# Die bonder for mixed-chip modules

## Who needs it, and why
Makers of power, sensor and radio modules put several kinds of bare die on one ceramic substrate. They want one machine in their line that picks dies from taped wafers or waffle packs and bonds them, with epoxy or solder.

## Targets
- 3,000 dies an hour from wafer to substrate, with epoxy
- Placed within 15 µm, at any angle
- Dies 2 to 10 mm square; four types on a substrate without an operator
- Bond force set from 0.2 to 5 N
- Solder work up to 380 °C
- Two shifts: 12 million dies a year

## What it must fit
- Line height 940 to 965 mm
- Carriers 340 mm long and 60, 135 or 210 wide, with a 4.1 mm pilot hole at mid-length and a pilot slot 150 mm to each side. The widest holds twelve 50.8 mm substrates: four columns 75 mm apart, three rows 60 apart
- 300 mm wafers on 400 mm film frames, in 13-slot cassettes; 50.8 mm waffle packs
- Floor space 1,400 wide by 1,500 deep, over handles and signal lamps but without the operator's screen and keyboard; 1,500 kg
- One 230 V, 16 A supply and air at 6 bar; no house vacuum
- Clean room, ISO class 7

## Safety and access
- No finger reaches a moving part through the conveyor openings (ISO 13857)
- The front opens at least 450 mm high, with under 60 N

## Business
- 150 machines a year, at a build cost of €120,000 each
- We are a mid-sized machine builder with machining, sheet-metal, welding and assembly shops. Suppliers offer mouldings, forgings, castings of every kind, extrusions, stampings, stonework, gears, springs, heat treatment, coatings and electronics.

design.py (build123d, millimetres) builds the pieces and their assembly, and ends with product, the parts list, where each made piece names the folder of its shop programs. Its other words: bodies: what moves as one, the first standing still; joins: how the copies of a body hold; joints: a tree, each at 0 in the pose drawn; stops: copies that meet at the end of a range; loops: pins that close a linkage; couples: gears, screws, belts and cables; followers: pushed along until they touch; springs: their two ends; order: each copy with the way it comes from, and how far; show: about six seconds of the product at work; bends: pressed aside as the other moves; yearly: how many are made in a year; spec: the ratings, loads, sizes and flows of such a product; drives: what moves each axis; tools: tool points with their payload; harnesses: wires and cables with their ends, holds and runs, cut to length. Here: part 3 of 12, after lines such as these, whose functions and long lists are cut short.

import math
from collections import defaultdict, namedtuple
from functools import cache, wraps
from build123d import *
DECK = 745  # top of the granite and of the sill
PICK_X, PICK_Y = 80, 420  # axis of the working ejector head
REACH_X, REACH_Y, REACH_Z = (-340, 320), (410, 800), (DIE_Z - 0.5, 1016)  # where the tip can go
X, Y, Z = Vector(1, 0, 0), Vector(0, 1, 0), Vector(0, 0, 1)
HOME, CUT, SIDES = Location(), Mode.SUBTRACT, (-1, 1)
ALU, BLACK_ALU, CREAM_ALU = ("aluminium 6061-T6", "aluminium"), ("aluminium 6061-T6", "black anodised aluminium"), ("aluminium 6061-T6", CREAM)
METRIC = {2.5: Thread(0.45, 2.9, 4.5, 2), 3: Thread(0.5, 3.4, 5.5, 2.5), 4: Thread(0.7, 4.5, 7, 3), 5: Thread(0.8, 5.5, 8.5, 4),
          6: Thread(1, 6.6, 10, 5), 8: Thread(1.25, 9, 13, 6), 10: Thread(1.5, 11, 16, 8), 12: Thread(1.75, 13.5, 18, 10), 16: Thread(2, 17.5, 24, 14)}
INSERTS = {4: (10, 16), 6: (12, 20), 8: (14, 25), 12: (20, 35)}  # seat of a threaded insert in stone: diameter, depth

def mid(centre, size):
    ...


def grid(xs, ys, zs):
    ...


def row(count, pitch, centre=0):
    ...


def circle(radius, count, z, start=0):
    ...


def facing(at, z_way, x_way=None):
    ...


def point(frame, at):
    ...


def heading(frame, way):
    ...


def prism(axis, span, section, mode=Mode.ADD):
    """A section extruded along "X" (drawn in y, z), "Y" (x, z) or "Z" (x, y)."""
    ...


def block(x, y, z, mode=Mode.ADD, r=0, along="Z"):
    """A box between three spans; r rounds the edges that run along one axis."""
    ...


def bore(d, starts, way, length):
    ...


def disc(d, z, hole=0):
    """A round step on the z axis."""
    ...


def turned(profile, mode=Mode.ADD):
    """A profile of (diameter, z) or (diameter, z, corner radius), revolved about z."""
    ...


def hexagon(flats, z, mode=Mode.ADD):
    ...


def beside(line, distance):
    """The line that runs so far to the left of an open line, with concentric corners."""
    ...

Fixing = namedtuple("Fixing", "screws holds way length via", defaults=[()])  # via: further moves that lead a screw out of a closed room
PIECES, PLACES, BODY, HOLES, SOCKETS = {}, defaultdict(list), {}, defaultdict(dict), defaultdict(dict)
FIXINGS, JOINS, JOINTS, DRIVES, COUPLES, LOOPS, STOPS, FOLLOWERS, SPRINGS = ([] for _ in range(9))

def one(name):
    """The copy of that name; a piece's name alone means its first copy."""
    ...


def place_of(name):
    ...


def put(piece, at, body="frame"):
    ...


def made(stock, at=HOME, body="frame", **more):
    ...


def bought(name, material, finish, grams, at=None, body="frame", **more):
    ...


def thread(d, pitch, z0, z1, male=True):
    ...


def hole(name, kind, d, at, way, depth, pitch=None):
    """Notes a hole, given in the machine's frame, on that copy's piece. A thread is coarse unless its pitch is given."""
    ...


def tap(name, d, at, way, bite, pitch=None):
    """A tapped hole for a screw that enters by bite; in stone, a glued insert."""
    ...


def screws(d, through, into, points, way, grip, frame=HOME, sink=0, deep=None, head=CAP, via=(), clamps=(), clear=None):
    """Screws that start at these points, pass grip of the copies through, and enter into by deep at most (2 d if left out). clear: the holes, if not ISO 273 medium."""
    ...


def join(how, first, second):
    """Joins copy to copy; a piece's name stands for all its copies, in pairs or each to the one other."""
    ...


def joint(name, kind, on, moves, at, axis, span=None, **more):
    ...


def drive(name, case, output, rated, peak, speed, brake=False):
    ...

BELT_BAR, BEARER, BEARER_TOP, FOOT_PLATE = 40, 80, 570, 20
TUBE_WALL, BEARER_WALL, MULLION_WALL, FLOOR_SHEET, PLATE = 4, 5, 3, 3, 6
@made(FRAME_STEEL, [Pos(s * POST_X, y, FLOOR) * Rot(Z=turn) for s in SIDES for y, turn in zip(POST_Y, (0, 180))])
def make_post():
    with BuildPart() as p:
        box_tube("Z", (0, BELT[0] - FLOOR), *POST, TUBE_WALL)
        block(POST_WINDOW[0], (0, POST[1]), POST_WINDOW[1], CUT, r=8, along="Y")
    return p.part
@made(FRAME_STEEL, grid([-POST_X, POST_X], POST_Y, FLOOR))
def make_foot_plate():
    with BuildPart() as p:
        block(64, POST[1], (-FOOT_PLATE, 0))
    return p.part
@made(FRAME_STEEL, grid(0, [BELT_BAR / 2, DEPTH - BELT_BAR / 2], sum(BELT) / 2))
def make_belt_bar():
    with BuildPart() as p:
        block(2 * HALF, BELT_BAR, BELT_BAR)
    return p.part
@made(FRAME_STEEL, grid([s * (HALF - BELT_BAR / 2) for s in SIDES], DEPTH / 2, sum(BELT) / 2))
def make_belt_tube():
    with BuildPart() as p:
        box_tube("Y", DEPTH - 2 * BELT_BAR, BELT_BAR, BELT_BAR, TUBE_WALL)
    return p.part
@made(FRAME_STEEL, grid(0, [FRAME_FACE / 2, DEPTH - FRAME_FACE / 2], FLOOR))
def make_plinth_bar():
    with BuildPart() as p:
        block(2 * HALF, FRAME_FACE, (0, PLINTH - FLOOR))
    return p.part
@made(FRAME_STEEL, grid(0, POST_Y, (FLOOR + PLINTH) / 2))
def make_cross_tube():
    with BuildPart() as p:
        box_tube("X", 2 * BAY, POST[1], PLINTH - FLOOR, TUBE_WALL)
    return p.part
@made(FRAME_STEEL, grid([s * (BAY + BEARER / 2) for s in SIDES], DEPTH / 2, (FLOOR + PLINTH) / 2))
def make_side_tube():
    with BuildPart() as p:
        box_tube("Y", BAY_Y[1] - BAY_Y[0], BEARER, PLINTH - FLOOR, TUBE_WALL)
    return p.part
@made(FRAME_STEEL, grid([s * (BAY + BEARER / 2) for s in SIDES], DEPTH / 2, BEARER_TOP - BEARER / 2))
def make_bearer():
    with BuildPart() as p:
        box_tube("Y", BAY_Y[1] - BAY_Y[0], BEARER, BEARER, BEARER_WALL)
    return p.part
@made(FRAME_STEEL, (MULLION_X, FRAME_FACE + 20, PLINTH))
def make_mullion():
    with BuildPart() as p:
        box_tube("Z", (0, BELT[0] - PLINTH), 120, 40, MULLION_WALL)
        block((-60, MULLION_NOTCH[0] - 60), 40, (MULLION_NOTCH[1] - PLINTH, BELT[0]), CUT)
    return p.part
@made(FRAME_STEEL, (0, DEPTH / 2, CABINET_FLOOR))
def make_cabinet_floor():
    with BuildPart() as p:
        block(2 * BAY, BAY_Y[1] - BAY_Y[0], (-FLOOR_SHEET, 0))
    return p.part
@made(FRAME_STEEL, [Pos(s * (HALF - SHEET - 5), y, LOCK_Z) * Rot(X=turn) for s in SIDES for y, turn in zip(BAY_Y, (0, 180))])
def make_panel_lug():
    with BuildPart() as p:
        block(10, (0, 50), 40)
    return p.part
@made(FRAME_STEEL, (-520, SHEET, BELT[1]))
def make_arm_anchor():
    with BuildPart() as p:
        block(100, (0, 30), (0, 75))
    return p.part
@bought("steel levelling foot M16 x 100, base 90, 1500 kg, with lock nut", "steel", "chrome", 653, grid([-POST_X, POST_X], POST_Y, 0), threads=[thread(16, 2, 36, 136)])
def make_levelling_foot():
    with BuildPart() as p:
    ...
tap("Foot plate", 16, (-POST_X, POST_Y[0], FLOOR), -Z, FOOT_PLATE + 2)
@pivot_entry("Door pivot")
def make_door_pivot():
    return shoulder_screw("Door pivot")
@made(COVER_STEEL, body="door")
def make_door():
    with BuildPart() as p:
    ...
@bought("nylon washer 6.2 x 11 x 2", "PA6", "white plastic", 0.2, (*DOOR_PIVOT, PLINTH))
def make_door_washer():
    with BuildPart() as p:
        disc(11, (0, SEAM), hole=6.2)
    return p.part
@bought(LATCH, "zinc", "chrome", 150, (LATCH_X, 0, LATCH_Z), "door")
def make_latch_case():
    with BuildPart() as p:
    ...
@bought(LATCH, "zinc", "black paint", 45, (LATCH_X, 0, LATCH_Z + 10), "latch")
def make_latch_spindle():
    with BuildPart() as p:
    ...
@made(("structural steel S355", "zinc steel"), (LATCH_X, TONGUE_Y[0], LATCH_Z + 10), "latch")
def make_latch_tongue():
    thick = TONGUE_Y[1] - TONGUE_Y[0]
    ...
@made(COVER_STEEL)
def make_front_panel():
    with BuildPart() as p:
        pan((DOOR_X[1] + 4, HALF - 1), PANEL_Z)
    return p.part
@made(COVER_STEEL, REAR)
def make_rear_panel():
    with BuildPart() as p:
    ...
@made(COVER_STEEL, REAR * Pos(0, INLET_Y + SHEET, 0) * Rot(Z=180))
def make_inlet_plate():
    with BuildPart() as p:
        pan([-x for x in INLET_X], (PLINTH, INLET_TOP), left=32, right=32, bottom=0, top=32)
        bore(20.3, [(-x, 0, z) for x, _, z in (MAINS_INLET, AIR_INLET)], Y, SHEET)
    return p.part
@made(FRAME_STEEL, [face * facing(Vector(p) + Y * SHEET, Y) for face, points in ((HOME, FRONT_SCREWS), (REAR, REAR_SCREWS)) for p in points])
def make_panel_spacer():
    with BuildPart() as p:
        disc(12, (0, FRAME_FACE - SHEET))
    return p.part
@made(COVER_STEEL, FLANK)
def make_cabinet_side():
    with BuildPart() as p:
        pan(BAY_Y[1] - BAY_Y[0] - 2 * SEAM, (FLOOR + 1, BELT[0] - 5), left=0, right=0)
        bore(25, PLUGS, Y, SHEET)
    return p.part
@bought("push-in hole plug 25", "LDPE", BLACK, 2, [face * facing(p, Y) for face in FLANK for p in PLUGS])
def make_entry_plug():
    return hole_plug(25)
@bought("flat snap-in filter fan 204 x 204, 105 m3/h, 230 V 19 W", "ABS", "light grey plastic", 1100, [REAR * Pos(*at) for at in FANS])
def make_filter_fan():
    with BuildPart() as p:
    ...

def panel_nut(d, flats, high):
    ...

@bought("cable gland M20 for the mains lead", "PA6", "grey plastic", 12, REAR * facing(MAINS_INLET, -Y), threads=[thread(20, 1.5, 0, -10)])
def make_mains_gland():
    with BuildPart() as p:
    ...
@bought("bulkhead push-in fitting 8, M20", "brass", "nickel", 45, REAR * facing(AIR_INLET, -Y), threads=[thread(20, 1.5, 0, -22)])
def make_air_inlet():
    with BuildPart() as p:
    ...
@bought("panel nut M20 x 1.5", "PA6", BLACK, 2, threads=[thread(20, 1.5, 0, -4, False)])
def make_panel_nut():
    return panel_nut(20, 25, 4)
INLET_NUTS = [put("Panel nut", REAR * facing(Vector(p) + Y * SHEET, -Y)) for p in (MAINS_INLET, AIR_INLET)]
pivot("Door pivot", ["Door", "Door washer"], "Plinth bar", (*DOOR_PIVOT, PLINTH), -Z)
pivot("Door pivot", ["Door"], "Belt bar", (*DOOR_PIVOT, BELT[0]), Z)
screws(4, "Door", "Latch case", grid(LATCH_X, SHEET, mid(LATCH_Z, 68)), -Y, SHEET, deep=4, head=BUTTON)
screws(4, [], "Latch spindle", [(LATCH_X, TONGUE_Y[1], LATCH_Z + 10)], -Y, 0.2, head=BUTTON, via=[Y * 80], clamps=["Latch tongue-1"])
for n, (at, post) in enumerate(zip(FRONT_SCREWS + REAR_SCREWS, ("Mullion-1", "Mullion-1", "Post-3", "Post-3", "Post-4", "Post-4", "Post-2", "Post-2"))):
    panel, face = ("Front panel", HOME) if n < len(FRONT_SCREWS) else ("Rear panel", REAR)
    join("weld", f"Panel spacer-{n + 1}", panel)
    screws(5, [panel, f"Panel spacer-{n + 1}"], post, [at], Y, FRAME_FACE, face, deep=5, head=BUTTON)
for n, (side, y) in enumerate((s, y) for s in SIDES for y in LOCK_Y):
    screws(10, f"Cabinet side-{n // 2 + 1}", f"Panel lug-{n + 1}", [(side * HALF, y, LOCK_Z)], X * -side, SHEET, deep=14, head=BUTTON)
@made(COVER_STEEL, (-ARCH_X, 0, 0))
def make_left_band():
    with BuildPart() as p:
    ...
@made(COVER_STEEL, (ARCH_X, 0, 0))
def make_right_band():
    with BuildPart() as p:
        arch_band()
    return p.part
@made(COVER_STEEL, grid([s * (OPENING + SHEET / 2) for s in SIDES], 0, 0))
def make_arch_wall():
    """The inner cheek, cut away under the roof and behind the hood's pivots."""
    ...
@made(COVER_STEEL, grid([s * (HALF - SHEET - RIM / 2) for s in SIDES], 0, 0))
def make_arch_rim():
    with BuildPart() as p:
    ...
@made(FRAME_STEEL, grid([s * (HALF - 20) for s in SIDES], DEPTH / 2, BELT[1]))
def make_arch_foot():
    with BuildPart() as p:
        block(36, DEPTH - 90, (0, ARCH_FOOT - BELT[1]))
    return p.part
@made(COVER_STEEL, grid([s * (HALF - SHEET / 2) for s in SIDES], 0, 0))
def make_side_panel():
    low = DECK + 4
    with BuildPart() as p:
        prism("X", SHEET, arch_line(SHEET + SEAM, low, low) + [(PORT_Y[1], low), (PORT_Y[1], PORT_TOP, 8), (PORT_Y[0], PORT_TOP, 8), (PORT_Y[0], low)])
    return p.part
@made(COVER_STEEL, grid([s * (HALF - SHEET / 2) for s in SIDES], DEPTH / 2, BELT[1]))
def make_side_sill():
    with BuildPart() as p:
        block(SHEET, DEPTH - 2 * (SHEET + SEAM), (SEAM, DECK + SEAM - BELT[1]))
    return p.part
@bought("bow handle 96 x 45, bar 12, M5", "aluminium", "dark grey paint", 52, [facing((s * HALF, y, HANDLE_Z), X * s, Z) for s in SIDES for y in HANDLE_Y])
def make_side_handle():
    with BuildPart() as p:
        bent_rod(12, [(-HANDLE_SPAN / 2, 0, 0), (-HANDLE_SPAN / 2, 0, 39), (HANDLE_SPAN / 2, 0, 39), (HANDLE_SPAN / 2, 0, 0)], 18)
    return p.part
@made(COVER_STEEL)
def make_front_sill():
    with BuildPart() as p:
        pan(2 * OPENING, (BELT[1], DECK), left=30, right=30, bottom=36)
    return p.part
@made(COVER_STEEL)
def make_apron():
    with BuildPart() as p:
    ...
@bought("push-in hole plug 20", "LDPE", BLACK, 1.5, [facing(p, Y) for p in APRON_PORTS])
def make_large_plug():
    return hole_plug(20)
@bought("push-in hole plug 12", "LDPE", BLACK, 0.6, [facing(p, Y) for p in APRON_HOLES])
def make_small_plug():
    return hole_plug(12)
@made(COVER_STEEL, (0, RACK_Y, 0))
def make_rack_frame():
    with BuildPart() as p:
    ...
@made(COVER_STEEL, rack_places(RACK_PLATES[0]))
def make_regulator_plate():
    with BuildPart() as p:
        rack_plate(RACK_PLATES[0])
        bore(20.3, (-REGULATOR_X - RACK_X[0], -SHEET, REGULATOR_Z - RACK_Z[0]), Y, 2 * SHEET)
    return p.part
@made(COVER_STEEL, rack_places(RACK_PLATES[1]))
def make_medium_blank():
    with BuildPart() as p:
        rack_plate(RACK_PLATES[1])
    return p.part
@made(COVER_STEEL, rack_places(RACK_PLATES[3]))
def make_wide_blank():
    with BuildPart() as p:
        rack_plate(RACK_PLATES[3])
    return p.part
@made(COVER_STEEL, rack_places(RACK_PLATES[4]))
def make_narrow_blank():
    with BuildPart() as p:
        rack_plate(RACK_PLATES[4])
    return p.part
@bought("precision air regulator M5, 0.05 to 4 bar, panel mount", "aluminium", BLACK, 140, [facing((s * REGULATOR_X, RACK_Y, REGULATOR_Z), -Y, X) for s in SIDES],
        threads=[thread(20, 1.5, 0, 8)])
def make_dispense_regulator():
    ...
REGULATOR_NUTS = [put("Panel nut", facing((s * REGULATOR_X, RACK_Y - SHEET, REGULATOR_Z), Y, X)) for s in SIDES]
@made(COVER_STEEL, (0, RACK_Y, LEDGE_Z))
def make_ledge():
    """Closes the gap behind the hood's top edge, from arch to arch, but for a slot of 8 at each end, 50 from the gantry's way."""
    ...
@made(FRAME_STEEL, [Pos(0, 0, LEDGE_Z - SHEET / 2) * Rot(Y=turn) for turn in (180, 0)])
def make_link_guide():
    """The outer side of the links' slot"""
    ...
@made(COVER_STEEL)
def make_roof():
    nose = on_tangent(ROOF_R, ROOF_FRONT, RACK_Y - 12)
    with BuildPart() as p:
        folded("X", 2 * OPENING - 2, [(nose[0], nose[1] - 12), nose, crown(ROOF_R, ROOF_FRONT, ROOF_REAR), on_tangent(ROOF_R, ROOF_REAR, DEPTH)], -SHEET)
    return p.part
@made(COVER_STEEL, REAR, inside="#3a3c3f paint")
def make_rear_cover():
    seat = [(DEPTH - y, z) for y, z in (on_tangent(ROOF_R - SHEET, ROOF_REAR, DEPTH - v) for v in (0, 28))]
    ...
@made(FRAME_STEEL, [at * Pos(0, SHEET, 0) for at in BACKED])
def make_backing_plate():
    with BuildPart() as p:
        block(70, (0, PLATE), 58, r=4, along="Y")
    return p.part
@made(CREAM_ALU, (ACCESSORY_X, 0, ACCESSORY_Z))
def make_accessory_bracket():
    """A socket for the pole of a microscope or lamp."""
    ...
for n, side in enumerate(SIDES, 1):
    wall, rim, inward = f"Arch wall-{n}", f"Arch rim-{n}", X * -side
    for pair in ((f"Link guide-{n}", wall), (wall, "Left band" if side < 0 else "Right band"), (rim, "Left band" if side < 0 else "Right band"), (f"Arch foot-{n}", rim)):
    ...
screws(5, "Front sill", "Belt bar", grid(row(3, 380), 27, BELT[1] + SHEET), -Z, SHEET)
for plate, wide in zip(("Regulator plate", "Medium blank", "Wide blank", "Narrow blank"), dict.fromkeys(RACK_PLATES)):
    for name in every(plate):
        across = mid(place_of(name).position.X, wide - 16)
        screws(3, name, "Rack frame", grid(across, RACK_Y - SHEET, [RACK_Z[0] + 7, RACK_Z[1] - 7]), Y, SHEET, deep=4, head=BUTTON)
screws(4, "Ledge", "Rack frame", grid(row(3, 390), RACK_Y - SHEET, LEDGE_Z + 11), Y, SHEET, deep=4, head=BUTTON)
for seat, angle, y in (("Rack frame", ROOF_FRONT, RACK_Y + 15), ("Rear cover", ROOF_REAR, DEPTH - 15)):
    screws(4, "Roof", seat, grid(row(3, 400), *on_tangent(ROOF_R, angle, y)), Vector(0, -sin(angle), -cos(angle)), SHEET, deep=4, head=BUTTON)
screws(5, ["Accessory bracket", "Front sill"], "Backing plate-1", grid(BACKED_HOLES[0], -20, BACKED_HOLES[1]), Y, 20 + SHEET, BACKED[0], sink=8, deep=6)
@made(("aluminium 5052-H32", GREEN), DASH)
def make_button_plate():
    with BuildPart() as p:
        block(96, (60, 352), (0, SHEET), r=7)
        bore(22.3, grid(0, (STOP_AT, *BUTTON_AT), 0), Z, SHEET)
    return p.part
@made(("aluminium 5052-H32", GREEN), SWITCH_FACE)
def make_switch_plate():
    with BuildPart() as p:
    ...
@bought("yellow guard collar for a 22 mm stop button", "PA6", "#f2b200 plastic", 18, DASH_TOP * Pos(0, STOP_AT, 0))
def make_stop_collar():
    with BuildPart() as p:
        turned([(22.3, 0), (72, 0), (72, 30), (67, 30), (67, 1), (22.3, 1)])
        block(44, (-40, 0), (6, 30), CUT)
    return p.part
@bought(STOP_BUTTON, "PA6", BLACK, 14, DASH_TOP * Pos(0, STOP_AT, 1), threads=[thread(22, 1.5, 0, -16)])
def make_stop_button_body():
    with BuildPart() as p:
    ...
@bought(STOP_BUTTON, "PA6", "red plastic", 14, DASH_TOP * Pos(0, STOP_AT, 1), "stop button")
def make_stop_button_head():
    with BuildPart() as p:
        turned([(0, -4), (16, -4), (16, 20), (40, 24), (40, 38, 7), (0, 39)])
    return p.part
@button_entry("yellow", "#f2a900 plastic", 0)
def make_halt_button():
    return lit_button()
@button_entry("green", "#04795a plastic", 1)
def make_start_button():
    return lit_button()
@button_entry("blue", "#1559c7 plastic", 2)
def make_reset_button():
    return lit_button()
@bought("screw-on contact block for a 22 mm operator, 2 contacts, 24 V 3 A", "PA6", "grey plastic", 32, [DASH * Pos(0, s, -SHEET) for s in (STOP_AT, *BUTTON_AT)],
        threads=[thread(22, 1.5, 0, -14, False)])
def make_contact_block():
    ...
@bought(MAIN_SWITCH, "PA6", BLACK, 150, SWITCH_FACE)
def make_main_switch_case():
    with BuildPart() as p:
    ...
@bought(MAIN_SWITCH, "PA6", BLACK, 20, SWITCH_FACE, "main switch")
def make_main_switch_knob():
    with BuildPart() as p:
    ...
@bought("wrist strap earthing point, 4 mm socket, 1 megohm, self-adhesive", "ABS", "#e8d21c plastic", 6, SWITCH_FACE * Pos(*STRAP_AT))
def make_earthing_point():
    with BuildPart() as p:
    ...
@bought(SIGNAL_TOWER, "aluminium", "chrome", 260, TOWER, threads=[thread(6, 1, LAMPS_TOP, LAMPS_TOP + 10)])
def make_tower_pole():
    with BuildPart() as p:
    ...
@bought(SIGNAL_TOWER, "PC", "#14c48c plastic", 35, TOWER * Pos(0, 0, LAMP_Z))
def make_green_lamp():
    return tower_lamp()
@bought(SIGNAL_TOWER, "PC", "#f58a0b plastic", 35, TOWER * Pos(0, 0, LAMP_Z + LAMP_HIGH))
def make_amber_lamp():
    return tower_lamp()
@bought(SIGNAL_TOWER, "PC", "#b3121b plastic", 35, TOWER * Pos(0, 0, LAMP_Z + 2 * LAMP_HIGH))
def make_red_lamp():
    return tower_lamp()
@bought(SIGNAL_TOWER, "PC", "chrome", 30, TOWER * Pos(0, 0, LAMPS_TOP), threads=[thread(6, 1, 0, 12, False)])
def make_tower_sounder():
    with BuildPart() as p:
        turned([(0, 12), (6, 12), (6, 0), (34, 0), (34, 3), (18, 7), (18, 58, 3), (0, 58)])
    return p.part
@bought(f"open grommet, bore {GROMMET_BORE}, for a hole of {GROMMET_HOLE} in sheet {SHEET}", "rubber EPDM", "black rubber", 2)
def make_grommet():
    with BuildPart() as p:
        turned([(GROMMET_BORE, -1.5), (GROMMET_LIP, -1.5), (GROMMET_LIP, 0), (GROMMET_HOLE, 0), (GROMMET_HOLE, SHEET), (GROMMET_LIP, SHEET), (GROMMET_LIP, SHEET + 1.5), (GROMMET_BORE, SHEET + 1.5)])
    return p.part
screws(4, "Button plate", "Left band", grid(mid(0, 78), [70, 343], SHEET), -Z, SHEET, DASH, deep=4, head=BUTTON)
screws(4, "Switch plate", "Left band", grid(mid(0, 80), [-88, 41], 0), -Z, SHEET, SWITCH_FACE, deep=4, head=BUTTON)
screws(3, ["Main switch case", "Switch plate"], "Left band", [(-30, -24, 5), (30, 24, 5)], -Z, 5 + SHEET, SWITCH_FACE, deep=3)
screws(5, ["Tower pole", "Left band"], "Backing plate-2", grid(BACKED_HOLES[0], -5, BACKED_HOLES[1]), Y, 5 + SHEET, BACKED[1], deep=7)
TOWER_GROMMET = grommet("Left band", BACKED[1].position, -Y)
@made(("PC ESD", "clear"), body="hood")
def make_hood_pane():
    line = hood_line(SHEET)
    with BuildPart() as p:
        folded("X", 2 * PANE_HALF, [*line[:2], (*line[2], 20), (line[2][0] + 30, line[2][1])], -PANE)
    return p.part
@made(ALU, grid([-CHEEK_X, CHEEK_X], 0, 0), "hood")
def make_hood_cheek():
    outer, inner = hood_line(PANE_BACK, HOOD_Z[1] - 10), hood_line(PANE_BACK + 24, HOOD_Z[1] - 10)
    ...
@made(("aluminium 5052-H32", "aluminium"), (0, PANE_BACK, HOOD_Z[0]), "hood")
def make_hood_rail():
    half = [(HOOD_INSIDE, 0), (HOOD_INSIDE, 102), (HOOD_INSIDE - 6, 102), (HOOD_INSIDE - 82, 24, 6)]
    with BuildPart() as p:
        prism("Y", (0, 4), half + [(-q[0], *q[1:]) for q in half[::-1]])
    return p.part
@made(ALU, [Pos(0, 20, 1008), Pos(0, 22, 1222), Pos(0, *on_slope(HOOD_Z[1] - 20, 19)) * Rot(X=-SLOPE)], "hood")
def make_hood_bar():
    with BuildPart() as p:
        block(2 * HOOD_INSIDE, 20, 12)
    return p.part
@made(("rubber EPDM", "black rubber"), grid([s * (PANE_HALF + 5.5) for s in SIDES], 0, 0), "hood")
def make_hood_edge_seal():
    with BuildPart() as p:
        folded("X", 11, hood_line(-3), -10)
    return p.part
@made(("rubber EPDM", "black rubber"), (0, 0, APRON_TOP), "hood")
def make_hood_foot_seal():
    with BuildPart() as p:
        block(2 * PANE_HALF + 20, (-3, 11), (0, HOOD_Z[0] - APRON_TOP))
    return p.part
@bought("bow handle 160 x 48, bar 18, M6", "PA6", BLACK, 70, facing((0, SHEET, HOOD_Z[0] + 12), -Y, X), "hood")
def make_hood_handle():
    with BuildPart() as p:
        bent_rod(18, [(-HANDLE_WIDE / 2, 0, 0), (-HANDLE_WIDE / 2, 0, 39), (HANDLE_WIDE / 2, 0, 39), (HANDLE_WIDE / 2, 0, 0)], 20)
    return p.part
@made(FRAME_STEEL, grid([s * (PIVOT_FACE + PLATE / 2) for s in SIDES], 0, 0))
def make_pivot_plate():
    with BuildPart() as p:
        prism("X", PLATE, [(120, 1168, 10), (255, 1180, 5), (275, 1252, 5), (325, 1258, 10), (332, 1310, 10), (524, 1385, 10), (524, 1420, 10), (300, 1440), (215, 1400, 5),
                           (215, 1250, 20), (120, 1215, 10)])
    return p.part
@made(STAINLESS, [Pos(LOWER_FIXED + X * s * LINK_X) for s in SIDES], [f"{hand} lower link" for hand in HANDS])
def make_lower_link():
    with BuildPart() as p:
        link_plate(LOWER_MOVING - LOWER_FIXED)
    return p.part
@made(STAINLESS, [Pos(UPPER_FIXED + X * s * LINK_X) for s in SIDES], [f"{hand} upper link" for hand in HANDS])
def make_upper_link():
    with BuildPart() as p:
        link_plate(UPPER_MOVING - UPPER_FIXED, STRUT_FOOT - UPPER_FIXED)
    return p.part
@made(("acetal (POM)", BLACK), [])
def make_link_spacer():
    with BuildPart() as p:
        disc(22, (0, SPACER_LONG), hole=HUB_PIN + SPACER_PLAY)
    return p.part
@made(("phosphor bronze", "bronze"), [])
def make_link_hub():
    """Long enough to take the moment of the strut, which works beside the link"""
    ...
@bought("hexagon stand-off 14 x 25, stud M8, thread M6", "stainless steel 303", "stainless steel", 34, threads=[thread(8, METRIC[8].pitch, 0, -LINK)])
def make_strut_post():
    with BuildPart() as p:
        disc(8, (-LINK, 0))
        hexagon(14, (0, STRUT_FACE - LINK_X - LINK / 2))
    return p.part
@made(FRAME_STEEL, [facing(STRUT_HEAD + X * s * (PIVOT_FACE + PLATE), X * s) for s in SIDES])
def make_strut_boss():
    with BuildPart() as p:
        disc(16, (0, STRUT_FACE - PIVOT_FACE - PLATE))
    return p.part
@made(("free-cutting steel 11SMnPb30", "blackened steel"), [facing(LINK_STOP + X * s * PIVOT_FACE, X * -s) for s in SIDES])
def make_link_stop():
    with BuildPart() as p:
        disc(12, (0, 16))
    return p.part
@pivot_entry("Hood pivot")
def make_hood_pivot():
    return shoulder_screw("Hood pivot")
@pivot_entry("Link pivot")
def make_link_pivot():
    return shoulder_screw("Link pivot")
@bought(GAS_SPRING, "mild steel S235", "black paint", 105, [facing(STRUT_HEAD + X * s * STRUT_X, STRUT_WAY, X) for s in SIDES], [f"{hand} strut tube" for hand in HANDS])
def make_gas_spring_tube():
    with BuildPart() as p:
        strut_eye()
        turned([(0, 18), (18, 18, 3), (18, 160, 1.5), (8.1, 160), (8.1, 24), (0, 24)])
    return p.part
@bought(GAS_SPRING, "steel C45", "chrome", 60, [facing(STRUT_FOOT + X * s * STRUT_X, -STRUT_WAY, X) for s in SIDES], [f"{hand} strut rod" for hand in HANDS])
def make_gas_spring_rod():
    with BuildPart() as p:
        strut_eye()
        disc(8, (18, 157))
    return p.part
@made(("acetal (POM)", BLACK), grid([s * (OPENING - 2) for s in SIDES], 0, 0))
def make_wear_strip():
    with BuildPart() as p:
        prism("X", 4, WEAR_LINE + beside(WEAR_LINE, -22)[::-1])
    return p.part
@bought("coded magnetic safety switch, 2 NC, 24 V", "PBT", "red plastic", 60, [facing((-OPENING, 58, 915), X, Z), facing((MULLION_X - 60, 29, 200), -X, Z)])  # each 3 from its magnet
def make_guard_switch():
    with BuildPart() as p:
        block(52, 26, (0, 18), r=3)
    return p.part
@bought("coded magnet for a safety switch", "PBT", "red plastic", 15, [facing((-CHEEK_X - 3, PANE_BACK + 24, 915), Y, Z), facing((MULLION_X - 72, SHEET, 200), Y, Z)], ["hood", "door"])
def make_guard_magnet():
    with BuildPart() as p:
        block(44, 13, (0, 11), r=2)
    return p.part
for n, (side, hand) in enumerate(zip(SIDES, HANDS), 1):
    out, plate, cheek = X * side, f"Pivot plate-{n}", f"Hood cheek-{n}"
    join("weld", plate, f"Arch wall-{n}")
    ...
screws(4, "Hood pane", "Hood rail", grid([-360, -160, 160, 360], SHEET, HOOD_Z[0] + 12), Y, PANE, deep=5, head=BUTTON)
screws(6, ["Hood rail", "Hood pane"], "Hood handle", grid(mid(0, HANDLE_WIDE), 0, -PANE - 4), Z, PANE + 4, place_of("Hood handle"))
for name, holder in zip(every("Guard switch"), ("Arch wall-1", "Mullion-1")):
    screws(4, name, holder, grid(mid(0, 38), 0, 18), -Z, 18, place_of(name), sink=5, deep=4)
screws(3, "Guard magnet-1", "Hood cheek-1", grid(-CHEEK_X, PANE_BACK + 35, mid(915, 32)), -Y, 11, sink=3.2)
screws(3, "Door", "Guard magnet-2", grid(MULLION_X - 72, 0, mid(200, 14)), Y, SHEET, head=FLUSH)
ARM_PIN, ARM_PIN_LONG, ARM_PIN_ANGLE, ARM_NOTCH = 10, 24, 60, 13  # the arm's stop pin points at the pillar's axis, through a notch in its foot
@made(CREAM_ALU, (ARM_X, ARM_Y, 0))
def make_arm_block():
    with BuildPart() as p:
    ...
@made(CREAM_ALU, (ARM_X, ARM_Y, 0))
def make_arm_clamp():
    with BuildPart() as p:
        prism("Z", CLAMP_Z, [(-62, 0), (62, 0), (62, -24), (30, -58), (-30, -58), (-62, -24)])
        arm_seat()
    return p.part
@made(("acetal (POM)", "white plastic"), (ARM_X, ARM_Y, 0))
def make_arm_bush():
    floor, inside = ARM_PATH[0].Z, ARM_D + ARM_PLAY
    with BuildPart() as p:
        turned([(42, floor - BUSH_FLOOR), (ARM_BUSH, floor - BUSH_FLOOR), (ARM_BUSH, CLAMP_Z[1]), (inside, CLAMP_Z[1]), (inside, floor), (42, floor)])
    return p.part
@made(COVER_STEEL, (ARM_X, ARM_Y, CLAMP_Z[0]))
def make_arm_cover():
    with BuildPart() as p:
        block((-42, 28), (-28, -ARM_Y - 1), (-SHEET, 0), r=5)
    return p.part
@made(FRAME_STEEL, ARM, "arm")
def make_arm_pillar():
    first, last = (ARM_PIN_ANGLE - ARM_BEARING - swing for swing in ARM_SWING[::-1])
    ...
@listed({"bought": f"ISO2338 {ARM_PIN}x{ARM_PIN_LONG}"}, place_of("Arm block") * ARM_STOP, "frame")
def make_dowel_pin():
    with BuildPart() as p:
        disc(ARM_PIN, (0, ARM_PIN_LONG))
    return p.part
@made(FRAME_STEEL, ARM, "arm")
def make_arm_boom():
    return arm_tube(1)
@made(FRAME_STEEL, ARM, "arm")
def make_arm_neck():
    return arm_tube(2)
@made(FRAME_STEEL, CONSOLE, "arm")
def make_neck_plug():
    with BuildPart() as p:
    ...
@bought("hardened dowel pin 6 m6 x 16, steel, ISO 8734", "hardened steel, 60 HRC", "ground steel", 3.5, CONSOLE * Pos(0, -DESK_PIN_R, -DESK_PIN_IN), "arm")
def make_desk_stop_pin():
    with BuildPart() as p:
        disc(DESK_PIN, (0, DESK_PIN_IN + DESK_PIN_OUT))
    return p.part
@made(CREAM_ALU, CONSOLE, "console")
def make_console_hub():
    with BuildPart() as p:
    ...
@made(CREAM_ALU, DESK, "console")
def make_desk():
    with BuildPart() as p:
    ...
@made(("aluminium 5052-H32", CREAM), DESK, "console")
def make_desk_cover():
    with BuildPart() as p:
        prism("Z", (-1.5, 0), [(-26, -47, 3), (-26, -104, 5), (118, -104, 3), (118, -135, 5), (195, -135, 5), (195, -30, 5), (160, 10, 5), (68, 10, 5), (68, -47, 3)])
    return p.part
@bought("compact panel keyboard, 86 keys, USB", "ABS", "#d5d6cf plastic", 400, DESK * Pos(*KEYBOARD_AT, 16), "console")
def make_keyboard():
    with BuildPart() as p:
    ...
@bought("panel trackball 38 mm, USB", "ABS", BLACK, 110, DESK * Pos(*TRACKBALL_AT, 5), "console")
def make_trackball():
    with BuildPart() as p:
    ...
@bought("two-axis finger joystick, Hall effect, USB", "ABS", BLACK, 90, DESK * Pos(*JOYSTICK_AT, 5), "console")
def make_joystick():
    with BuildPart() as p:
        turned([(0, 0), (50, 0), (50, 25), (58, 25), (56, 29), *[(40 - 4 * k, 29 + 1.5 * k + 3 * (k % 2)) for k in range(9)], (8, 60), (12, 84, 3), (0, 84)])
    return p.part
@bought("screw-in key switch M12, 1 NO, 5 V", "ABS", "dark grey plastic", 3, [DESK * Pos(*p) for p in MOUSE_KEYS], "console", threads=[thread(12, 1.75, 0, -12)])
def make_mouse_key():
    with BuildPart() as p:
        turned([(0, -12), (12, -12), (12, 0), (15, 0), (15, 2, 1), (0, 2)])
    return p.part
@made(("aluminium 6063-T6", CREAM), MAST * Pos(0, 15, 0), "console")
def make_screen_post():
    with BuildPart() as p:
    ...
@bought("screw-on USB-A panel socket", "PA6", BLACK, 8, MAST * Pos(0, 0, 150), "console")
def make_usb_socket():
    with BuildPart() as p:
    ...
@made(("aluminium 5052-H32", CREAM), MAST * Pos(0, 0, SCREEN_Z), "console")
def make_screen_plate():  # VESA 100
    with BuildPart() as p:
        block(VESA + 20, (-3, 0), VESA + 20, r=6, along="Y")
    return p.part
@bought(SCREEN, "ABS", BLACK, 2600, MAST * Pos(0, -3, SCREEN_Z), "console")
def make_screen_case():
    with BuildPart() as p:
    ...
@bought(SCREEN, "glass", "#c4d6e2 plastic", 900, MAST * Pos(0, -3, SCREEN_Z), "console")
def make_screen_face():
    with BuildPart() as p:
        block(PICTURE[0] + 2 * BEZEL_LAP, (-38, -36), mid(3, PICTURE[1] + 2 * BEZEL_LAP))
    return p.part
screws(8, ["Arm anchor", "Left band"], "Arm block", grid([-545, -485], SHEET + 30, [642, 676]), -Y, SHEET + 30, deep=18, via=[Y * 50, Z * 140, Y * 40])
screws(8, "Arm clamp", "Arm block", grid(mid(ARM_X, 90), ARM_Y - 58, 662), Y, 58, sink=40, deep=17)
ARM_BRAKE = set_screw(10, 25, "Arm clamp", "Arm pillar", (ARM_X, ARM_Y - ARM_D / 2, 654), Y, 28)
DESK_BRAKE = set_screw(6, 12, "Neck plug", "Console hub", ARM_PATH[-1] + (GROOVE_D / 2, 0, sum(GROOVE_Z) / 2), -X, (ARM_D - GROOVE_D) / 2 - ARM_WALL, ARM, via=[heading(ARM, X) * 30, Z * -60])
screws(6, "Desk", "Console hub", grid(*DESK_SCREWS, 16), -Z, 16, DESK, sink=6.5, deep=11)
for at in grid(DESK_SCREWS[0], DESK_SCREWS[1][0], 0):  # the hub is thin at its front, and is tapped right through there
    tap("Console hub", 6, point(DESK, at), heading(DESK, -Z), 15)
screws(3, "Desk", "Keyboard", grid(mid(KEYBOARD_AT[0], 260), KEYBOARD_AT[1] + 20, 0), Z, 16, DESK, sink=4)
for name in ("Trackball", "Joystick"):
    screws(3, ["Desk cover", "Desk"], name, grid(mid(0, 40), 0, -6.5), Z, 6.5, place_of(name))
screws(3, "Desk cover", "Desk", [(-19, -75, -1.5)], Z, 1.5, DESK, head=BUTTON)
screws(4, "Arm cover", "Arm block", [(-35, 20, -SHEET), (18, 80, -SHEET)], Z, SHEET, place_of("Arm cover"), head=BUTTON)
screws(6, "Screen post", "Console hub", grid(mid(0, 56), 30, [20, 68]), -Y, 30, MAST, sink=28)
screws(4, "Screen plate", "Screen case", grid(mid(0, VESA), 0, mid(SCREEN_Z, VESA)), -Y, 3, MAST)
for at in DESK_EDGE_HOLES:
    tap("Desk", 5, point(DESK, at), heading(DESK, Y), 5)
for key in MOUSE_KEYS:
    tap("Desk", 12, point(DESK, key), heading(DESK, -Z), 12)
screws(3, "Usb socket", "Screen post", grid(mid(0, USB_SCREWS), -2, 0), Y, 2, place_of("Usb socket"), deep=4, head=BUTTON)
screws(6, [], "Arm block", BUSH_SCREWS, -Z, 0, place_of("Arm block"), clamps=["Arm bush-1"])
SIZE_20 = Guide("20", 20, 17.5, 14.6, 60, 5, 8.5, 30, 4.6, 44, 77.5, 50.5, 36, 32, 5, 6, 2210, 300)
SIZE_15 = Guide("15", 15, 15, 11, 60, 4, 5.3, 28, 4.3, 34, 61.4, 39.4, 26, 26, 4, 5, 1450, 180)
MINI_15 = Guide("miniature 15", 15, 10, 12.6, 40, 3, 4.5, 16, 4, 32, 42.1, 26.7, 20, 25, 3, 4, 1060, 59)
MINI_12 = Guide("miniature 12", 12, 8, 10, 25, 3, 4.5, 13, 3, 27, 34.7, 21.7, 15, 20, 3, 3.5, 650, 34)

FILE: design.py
GUIDES = {"X": (SIZE_20, 1000), "Y": (SIZE_15, 580), "Z": (MINI_15, 276), "Saddle": (SIZE_15, 690), "Table": (SIZE_15, 480),
          "Lift": (SIZE_15, 590), "Width": (MINI_12, 200)}  # size and length of each axis's rails
BLOCKS = defaultdict(list)


def guide_entry(axis, part):
    g, length = GUIDES[axis]
    lengths = ", ".join(str(n) for size, n in GUIDES.values() if size == g)
    return bought(f"profile rail and carriage {g.name}, standard, {lengths} long", "bearing steel", "ground steel", round(g.grams_a_metre * length / 1000) if part == "rail" else g.grams)


def rail_section(g, play):
    w, n, h = g.rail_wide / 2 + play, g.waist / 2 + play, g.rail_high
    half = [(w, 0), (w, 0.45 * h), (n, 0.62 * h), (w, 0.8 * h), (w, h + play)]
    return half + [(-u, v) for u, v in half[::-1]]


def guide_rail(axis):
    g, length = GUIDES[axis]
    with BuildPart() as p:
        prism("X", length, rail_section(g, 0))
    return p.part


def guide_block(axis):
    g = GUIDES[axis][0]
    with BuildPart() as p:
        block(g.steel, g.wide, (g.gap, g.high))
        block(g.long, g.wide - 1, (g.gap, g.high - 1))
        prism("X", g.long, rail_section(g, 0.05), CUT)
    return p.part

def guideway(axis, frame, base, stations, carrier, grip, sink=0, deep=None):
    """A rail along the frame's x, screwed to base, with blocks at these stations that are screwed through grip of carrier."""
    g, length = GUIDES[axis]
    rail = put(f"{axis} rail", frame, BODY[one(base)])
    pitch = g.pitch if axis in "XYZ" else 2 * g.pitch  # the slow, lightly loaded rails take half the screws
    screws(g.screw, rail, base, grid(row(int((length - 12) // pitch) + 1, pitch), 0, g.rail_high), -Z, g.rail_high, frame, sink=g.sink, deep=deep)
    for x in stations:
        name = put("Guide block" if g == SIZE_15 else f"{axis} block", frame * Pos(x, 0, 0), BODY[one(carrier)])
        BLOCKS[axis].append(name)
        screws(g.thread, carrier, name, grid(mid(x, g.along), mid(0, g.across), g.high + grip), -Z, grip, frame, sink=sink, deep=g.deep)


# A ball screw drive lies along x from the screw's shoulder, on a face at z = 0.
SCREW_HIGH, NUT_TOP, MOTOR_FACE, BRACKET_LUG = 22, 44, -80, 11
NUT_D, SERVO_PILOT, STEPPER_PILOT, PILOT_PLAY = 24, 30, 22, 0.04  # seats are H7
SCREW_LENGTHS, SCREW_LEADS = {"Z": 200, "Wafer": 350, "Lift": 483}, {"Z": 20, "Wafer": 4, "Lift": 4}
SERVO_TORQUE, SERVO_TURNS, SCREW_EFFICIENCY = 0.32, 50, 0.9  # rated, N m; a second
SERVO = f"servo motor with plain shaft and encoder, 40 square, 230 V 100 W, {SERVO_TORQUE} N m"
BRAKED_SERVO = SERVO + ", brake 24 V"
FIXED_SUPPORT = "ball screw end block with two angular contact bearings and lock nut, bore 10"


def screw_entry(size, part):
    lengths = ", ".join(str(n) for other, n in SCREW_LENGTHS.items() if SCREW_LEADS[other] == SCREW_LEADS[size])
    name = f"ball screw and nut 12 x {SCREW_LEADS[size]}, ground, thread {lengths} long"
    if part == "nut":
        return bought(name, "bearing steel", "grey steel", 137)
    return bought(name, "bearing steel", "bright steel", round(0.85 * SCREW_LENGTHS[size] + 30), threads=[thread(10, 1, -28, -36)])


def ball_screw(size, floating=True):
    with BuildPart() as p:
        disc(8, (-51, SCREW_LENGTHS[size] + 10 * floating))
        disc(10, (-36, 0))
        disc(12, (0, SCREW_LENGTHS[size]))
    return p.part


def ball_nut():
    with BuildPart() as p:
        disc(40, (-25, -15))
        block(40, 30, (-25, -15), Mode.INTERSECT)
        disc(NUT_D - PILOT_PLAY, (-25, 15), hole=12.1)
    return p.part


def servo_case(length):
    with BuildPart() as p:
        block(40, 40, (-length, 0), r=3)
        bore(10.5, circle(23.5, 4, -5, 45), -Z, length)
        disc(SERVO_PILOT - PILOT_PLAY, (0, 2.5))
        bore(8.05, (0, 0, 2.5), -Z, 62.5)
    return p.part


def motor_shaft(d, inside, out):
    with BuildPart() as p:
        disc(d, (-inside, out))
    return p.part


@bought(SERVO, "aluminium and steel", "black paint", 445)
def make_servo_case():
    return servo_case(82)


@bought(SERVO, "steel C45", "steel", 34)
def make_servo_shaft():
    return motor_shaft(8, 60, 25)


@bought(BRAKED_SERVO, "aluminium and steel", "black paint", 640)
def make_braked_servo_case():
    return servo_case(102)


@bought(BRAKED_SERVO, "steel C45", "steel", 34)
def make_braked_servo_shaft():
    return motor_shaft(8, 60, 25)


def support_block(z, hole):
    with BuildPart() as p:
        block(60, (-SCREW_HIGH, 10.5), z)
        block(34, (0, 17), z)
        bore(hole, (0, 0, z[0]), Z, z[1] - z[0])
    return p.part


@bought(FIXED_SUPPORT, "steel", "blackened steel", 330)
def make_fixed_support():
    return support_block((-27, -2), 15.05)


@bought(FIXED_SUPPORT, "bearing steel", "ground steel", 40, threads=[thread(10, 1, -28, -35, False)])
def make_support_race():
    """Inner rings, collar and lock nut."""
    with BuildPart() as p:
        turned([(10, 0), (18, 0), (18, -1.95), (15, -1.95), (15, -27.05), (19, -27.05), (19, -35), (10, -35)])
    return p.part


@bought("ball screw end block with a floating bearing, bore 8", "steel", "blackened steel", 280)
def make_free_support():
    return support_block((0.5, 20.5), 8.05)


@bought("bellows coupling 2 N m, 25 x 32, bore 8, clamping hubs", "aluminium", "aluminium", 25)
def make_coupling():
    with BuildPart() as p:
        turned([(8, 0), (25, 0), (25, 11), *[(18 + 5 * (k % 2), 11 + 1.25 * k) for k in range(9)], (25, 21), (25, 32), (8, 32)])
        for z in ((0, 10), (22, 32)):
            block((0, 13), 1, z, CUT)
    return p.part


@made(ALU, [])
def make_motor_bracket():
    with BuildPart() as p:
        block((0, 9), 60, (0, NUT_TOP - 1))
        for side in SIDES:
            block((9, 32), (side * 15, side * 30), (0, BRACKET_LUG))
        bore(SERVO_PILOT, (0, 0, SCREW_HIGH), X, 9)
    return p.part


@made(ALU, [])
def make_nut_block():
    with BuildPart() as p:
        block(30, 50, (5, NUT_TOP))
        bore(NUT_D, (-15, 0, SCREW_HIGH), X, 30)
    return p.part


DRIVE_SETS = {}


def screw_drive(axis, size, frame, base, carrier, nut_at, grip, plus, brake=False, floating=True):
    """Servo, coupling, supports, screw and nut of an axis; plus is 1 if the axis counts away from the motor."""
    fixed, moving, rotor = BODY[one(base)], BODY[one(carrier)], f"{axis} screw"
    motor, axial = "Braked servo" if brake else "Servo", lambda x: frame * facing((x, 0, SCREW_HIGH), X, Y)
    s = {"support": put("Fixed support", axial(0), fixed), "race": put("Support race", axial(0), rotor), "screw": put(f"{size} screw", axial(0), rotor),
         "nut": put("Z nut" if size == "Z" else "Ball nut", axial(nut_at), moving), "block": put("Nut block", frame * Pos(nut_at, 0, 0), moving),
         "coupling": put("Coupling", axial(-69), rotor), "bracket": put("Motor bracket", frame * Pos(MOTOR_FACE, 0, 0), fixed),
         "case": put(f"{motor} case", axial(MOTOR_FACE), fixed), "shaft": put(f"{motor} shaft", axial(MOTOR_FACE), rotor),
         "along": heading(frame, X), "up": heading(frame, Z), "length": SCREW_LENGTHS[size]}
    screws(6, s["support"], base, [(-21, -23, 32.5), (-8, 23, 32.5)], -Z, 32.5, frame, sink=6.5, deep=9)
    if floating:
        s["free"] = put("Free support", axial(s["length"]), fixed)
        screws(6, s["free"], base, grid(s["length"] + 10.5, mid(0, 46), 32.5), -Z, 32.5, frame, sink=6.5, deep=9)
    screws(6, s["bracket"], base, grid(MOTOR_FACE + 23, mid(0, 46), BRACKET_LUG), -Z, BRACKET_LUG, frame, deep=9)
    screws(4, s["case"], s["bracket"], circle(23, 2, -5, 45), Z, 5, axial(MOTOR_FACE))
    screws(4, s["nut"], s["block"], circle(16, 4, -25, 45), Z, 10, axial(nut_at))
    screws(5, carrier, s["block"], grid(nut_at + 6, mid(0, 37), NUT_TOP + grip), -Z, grip, frame, sink=max(5.2, grip - 10), deep=13.5)
    for z, shaft in ((5, s["shaft"]), (27, s["screw"])):
        screws(3, s["coupling"], s["coupling"], [(8, 12, z)], -Y, 12.5, place_of(s["coupling"]), sink=8.5, clamps=[shaft])
        join("clamp", s["coupling"], shaft)
    joint(rotor, "hinge", fixed, rotor, axial(0).position, s["along"])
    COUPLES.append({"follows": rotor, "drive": axis, "ratio": -plus * 360 / SCREW_LEADS[size], "between": [s["screw"], s["nut"]], "unit": True})
    force = round(SERVO_TORQUE * 2 * math.pi * SCREW_EFFICIENCY / SCREW_LEADS[size] * 1000)
    drive(axis, s["case"], s["shaft"], force, 3 * force, SERVO_TURNS * SCREW_LEADS[size], brake)
    DRIVE_SETS[axis] = s


SENSOR_LONG, SENSOR_GAP, FINE = 70, 0.6, {5: 0.5, 8: 1, 12: 1, 20: 1.5}  # switches and shock absorbers have fine threads, and nuts lock their setting
SMALL_SENSOR, BARB_LONG, BARB_THREAD = 30, 6, 2.5
STEEL_GAP, ALU_GAP = 0.8, 0.4  # a switch is sure to trip at 0.81 of its range, and has 0.4 of that range on aluminium


@bought("thin lock nut M5 x 0.5, 7 across flats", "brass", "nickel", 0.5, threads=[thread(5, FINE[5], 0, -2.5, False)])
def make_switch_nut():
    return panel_nut(5, 7, 2.5)

@bought("inductive proximity switch M5 x 0.5, 30 long, with lead, PNP, 24 V, range 1.5", "stainless steel", "nickel", 4, threads=[thread(5, FINE[5], 0, SMALL_SENSOR)])
def make_small_switch():
    with BuildPart() as p:
        disc(5, (0, SMALL_SENSOR))
    return p.part


def small_switch(plate, entry, way, thick, target, after=None, gap=STEEL_GAP):
    """Screwed through so much of a plate, to see what passes so far beyond the entry, and locked by its nut."""
    tap(plate, 5, entry, way, thick, FINE[5])
    name = put("Small switch", facing(Vector(entry) + way * (target - gap), -way), BODY[one(plate)])
    nut = put("Switch nut", facing(entry, way), BODY[one(plate)])
    FIXINGS.extend([Fixing([name], {one(plate), one(after or plate)}, -way, target), Fixing([nut], {one(plate), one(after or plate)}, -way, SMALL_SENSOR - target + 1)])
    return name


@bought("barbed hose fitting M3 with sealing washer, for 3 and 4 mm hose", "brass", "nickel", 0.4, threads=[thread(3, METRIC[3].pitch, 0, -BARB_THREAD)])
def make_hose_barb():
    with BuildPart() as p:
        turned([(0, -BARB_THREAD), (3, -BARB_THREAD), (3, 0), (2.4, 0), (2.4, 4), (3, 4), (2, BARB_LONG), (0, BARB_LONG)])
        hexagon(4.5, (0, 2))
        bore(1.2, Z * BARB_LONG, -Z, BARB_LONG + BARB_THREAD)
    return p.part


def barb(piece, at, way):
    """A hose fitting in a port of that piece."""
    tap(piece, 3, at, way, BARB_THREAD - 0.5)
    name = put("Hose barb", facing(at, -way), BODY[one(piece)])
    FIXINGS.append(Fixing([name], {one(piece)}, -way, BARB_THREAD))
    return name


STEPPER, STEPPER_THREAD = "hybrid stepper motor 28 square with socket, 0.67 A, 0.06 N m", 4


def stepper_case(square, length, shaft):
    with BuildPart() as p:
        block(square, square, (-length, 0))
        chamfer(p.edges().filter_by(Axis.Z), square / 16)
        disc(STEPPER_PILOT - PILOT_PLAY, (0, 2))
        bore(shaft + 0.05, (0, 0, 2), -Z, 22)
    return p.part


@bought(STEPPER, "laminated steel", "black paint", 107)
def make_stepper_case():
    return stepper_case(28, 32, 5)


@bought(STEPPER, "stainless steel 303", "ground steel", 4)
def make_stepper_shaft():
    return motor_shaft(5, 20, 20)


def stepper(frame, plate, grip, rotor, kind="Stepper", sink=2.5):
    """A size 11 stepper with its face on plate, screwed from the far side."""
    case, shaft = put(f"{kind} case", frame, BODY[one(plate)]), put(f"{kind} shaft", frame, rotor)
    hole(plate, "clear", STEPPER_PILOT + 0.5, frame.position, heading(frame, Z), grip)
    screws(2.5, plate, case, grid(mid(0, 23), mid(0, 23), grip), -Z, grip, frame, sink=sink, deep=STEPPER_THREAD)
    for at in grid(mid(0, 23), mid(0, 23), 0):
        tap(case, 2.5, point(frame, at), heading(frame, -Z), STEPPER_THREAD)
    return case, shaft


def bearing_ring(inside, outside, wide):
    with BuildPart() as p:
        disc(outside, (0, wide), hole=inside)
    return p.part


def drag_chain(high, wide, radius, pitch, fixed_run, moving_run):
    """The loop turns about y at x = 0; both runs go toward +x, the fixed one on z = 0."""
    centre = radius + high / 2
    with BuildPart() as p:
        for wall, across, mode in ((0, wide, Mode.ADD), (2, wide - 11, CUT)):
            line = [(fixed_run, wall), (-centre + wall, wall, centre - wall - 0.5), (-centre + wall, 2 * centre - wall, centre - wall - 0.5), (moving_run, 2 * centre - wall)]
            prism("Y", across, line + beside(line, 2 * wall - high)[::-1], mode)
        for run, z in ((fixed_run, (0, high)), (moving_run, (2 * centre - high, 2 * centre))):
            for k in range(int((run - 30) // pitch)):
                block(mid((k + 0.5) * pitch, pitch / 2), wide - 11, z, CUT)
        with Locations(*[Pos(0, 0, centre) * Rot(Y=a) * Pos(-radius, 0, 0) for a in row(4, 42)]):
            Box(1.5 * high, wide - 11, 0.4 * pitch, mode=CUT)
        block((fixed_run - 28, fixed_run), wide - 11, (2, high), CUT)
        block((moving_run - 28, moving_run), wide - 11, (2 * centre - high, 2 * centre - 2), CUT)
    return p.part


@bought("area camera 29 x 29, 5 megapixel, 12 V 3 W, with telecentric lens 30 x 100, liquid focusing over 10 mm", "aluminium and glass", "black anodised aluminium", 260, threads=[thread(27, 0.5, 0, 4.5, False)])
def make_camera():
    """Looks along -z from z = 0."""
    with BuildPart() as p:
        turned([(0, 4.5), (27, 4.5), (27, 0), (30, 0), (30, 84), (25, 86), (25, 100), (0, 100)])  # filter thread M27 x 0.5
        block(29, 29, (100, 142), r=3)
    return p.part


@bought("LED ring light 54 x 30 x 16, 24 V 4 W", "aluminium", "aluminium", 45, threads=[thread(27, 0.5, 7, 11)])
def make_ring_light():
    with BuildPart() as p:
        turned([(48, 0), (54, 0), (54, 16), (30.5, 16), (30.5, 7), (27, 7), (27, 11), (24, 11), (24, 6)])
    return p.part


# ================================================================ granite, columns and bridge
GRANITE_X, GRANITE_Y, GRANITE_Z, DECK_SHEET = 530, (50, 1180), (590, DECK), 1.5
SHAFT_X, SHAFT_Y = -45, 530  # the corner that is cut away for the cassette
WELL = ((PICK_X - 70, PICK_X + 120), (PICK_Y - 120, PICK_Y + 40))  # the ejector's well
TRENCH_Y, TRENCH_DEEP = 650, NUT_TOP - SIZE_15.high
TRENCH, STONE_CORNER = ((-330, 320), mid(TRENCH_Y, 80)), 20  # for the wafer table's x screw; radius of inside corners
CABLE_WAYS, CABLE_WAY_D = grid(mid(0, 400), 1100, DECK), 80
STATION_DROP, TRENCH_DROP, DROP_D = Vector(-320, 572, DECK), Vector(-300, TRENCH_Y, DECK), 32  # further ways for cables
SENSOR_DROP, DECK_TONGUE = Vector(15, 222, DECK), (-70, (245, 330))  # for the frame sensors' cables; two of them stand out over the cassette's shaft
NOTCH_X, NOTCH_Y = 120, 1150  # the rear edge is cut back for the cable ladder
PADS = [(-505, 600), (-505, 1080), (505, 150), (505, 1080)]
BUSH_FLANGE, BUSH_NECK, BUSH_SLEEVE = (32, 12), 22, 16
COLUMN_X, COLUMN_Y, COLUMN_WIDE = 400, (1055, GRANITE_Y[1]), 240
BRIDGE_X, BRIDGE_Y, BRIDGE_Z = 520, (520, GRANITE_Y[1]), (1450, 1590)
X_RAIL_Y, X_TRACK_Y, X_SCALE_Y, X_MIDDLE = (560, 960), (650, 870), (595, 925), sum(REACH_X) / 2
MOTOR_HIGH, READER_HIGH, READER_BAR = 40, 17, 8  # of a linear motor; of a scale's reading head; of the bar that it stands on
BEAM_TOP = BRIDGE_Z[0] - SIZE_20.high
TRACK_SEAT, SCALE_SEAT = BEAM_TOP + MOTOR_HIGH, BEAM_TOP + READER_BAR + READER_HIGH + 1.3
COLUMN_BOLTS = mid(0, 130), mid(0, 50)
COLUMN_DEEP, COLUMN_HIGH, COLUMN_WALL, COLUMN_END = COLUMN_Y[1] - COLUMN_Y[0], BRIDGE_Z[0] - DECK, 20, 30
COLUMN_WINDOWS = (100, COLUMN_HIGH / 2, COLUMN_HIGH - 100)
DRAFT, BRIDGE_RIB, BRIDGE_FLOOR = 1.5, 14, TRACK_SEAT + 23
BRIDGE_PITCH = (2 * BRIDGE_X - BRIDGE_RIB - 10) / 4, (BRIDGE_Y[1] - BRIDGE_Y[0] - BRIDGE_RIB - 10) / 3  # of its ribs
RAIL_LIP, DOWEL_D = 3, ARM_PIN  # the front x rail and the y rails lie against a machined shoulder; two dowels square the bridge on the columns
RAIL_EDGES = [y - SIZE_20.rail_wide / 2 for y in X_RAIL_Y]
BRIDGE_PADS = [*[(2 * BRIDGE_X - 20, (y, y + 25), BRIDGE_Z[0]) for y in RAIL_EDGES], (2 * BRIDGE_X - 20, (RAIL_EDGES[0] - 8, RAIL_EDGES[0]), BRIDGE_Z[0] - RAIL_LIP),
               *[(mid(X_MIDDLE, 740), mid(y, 14), SCALE_SEAT) for y in X_SCALE_Y],
               *[(mid(s * COLUMN_X, COLUMN_WIDE - 20), (1000, BRIDGE_Y[1] - 10), BRIDGE_Z[0]) for s in SIDES]]  # for rails, scales and columns
BRIDGE_DOWELS = grid([-COLUMN_X, COLUMN_X], sum(COLUMN_Y) / 2, BRIDGE_Z[0])
SLING_HOLES, SLING_D = grid(mid(0, 2 * BRIDGE_X), [BRIDGE_Y[0] + 110, BRIDGE_Y[1] - 130], BRIDGE_Z[1] - 55), 40


@bought("isolation pad 50 x 100 x 20, bore 17, 500 kg", "rubber NBR", "black rubber", 125, [(x, y, BEARER_TOP) for x, y in PADS])
def make_isolation_pad():
    with BuildPart() as p:
        block(50, 100, (0, GRANITE_Z[0] - BEARER_TOP))
        bore(BUSH_SLEEVE + 1, (0, 0, 0), Z, GRANITE_Z[0] - BEARER_TOP)
    return p.part


@bought("rubber isolating bush 32 x 22, with bonded washer and steel sleeve 16 x 13.5 x 37", "rubber NBR", "black rubber", 45, [(x, y, BEARER_TOP - BEARER_WALL) for x, y in PADS])
def make_isolation_bush():
    """The screw is tightened on the sleeve, and no metal joins granite and frame."""
    top = GRANITE_Z[0] - BEARER_TOP + BEARER_WALL
    with BuildPart() as p:
        turned([(0, -BUSH_FLANGE[1]), (BUSH_FLANGE[0], -BUSH_FLANGE[1]), (BUSH_FLANGE[0], 0), (BUSH_NECK, 0), (BUSH_NECK, BEARER_WALL), (BUSH_SLEEVE, BEARER_WALL), (BUSH_SLEEVE, top), (0, top)])
    return p.part


def insert_entry(d):
    seat, length = INSERTS[d]
    return bought(f"glue-in threaded insert for granite, M{d}, {seat} x {length}", "stainless steel 303", "stainless steel", round((seat ** 2 - d ** 2) * length / 165))


def stone_insert(d):
    seat, length = INSERTS[d]
    with BuildPart() as p:
        disc(seat - 0.1, (0, length))
    return p.part


@insert_entry(4)
def make_insert_m4():
    return stone_insert(4)


@insert_entry(6)
def make_insert_m6():
    return stone_insert(6)


@insert_entry(8)
def make_insert_m8():
    return stone_insert(8)


@insert_entry(12)
def make_insert_m12():
    return stone_insert(12)


@made(("granite", "#2b2c2e plastic"))
def make_granite_base():
    with BuildPart() as p:
        prism("Z", GRANITE_Z, [(SHAFT_X, GRANITE_Y[0]), (GRANITE_X, GRANITE_Y[0]), (GRANITE_X, GRANITE_Y[1]), (NOTCH_X, GRANITE_Y[1]), (NOTCH_X, NOTCH_Y, STONE_CORNER),
                               (-NOTCH_X, NOTCH_Y, STONE_CORNER), (-NOTCH_X, GRANITE_Y[1]), (-GRANITE_X, GRANITE_Y[1]), (-GRANITE_X, SHAFT_Y), (SHAFT_X, SHAFT_Y, STONE_CORNER)])
        block(*WELL, GRANITE_Z, CUT, r=STONE_CORNER)
        bore(CABLE_WAY_D, CABLE_WAYS, -Z, DECK - GRANITE_Z[0])
        bore(DROP_D, [STATION_DROP, TRENCH_DROP, SENSOR_DROP], -Z, DECK - GRANITE_Z[0])
        block(*TRENCH, (DECK - TRENCH_DEEP, DECK), CUT, r=STONE_CORNER)
    return p.part
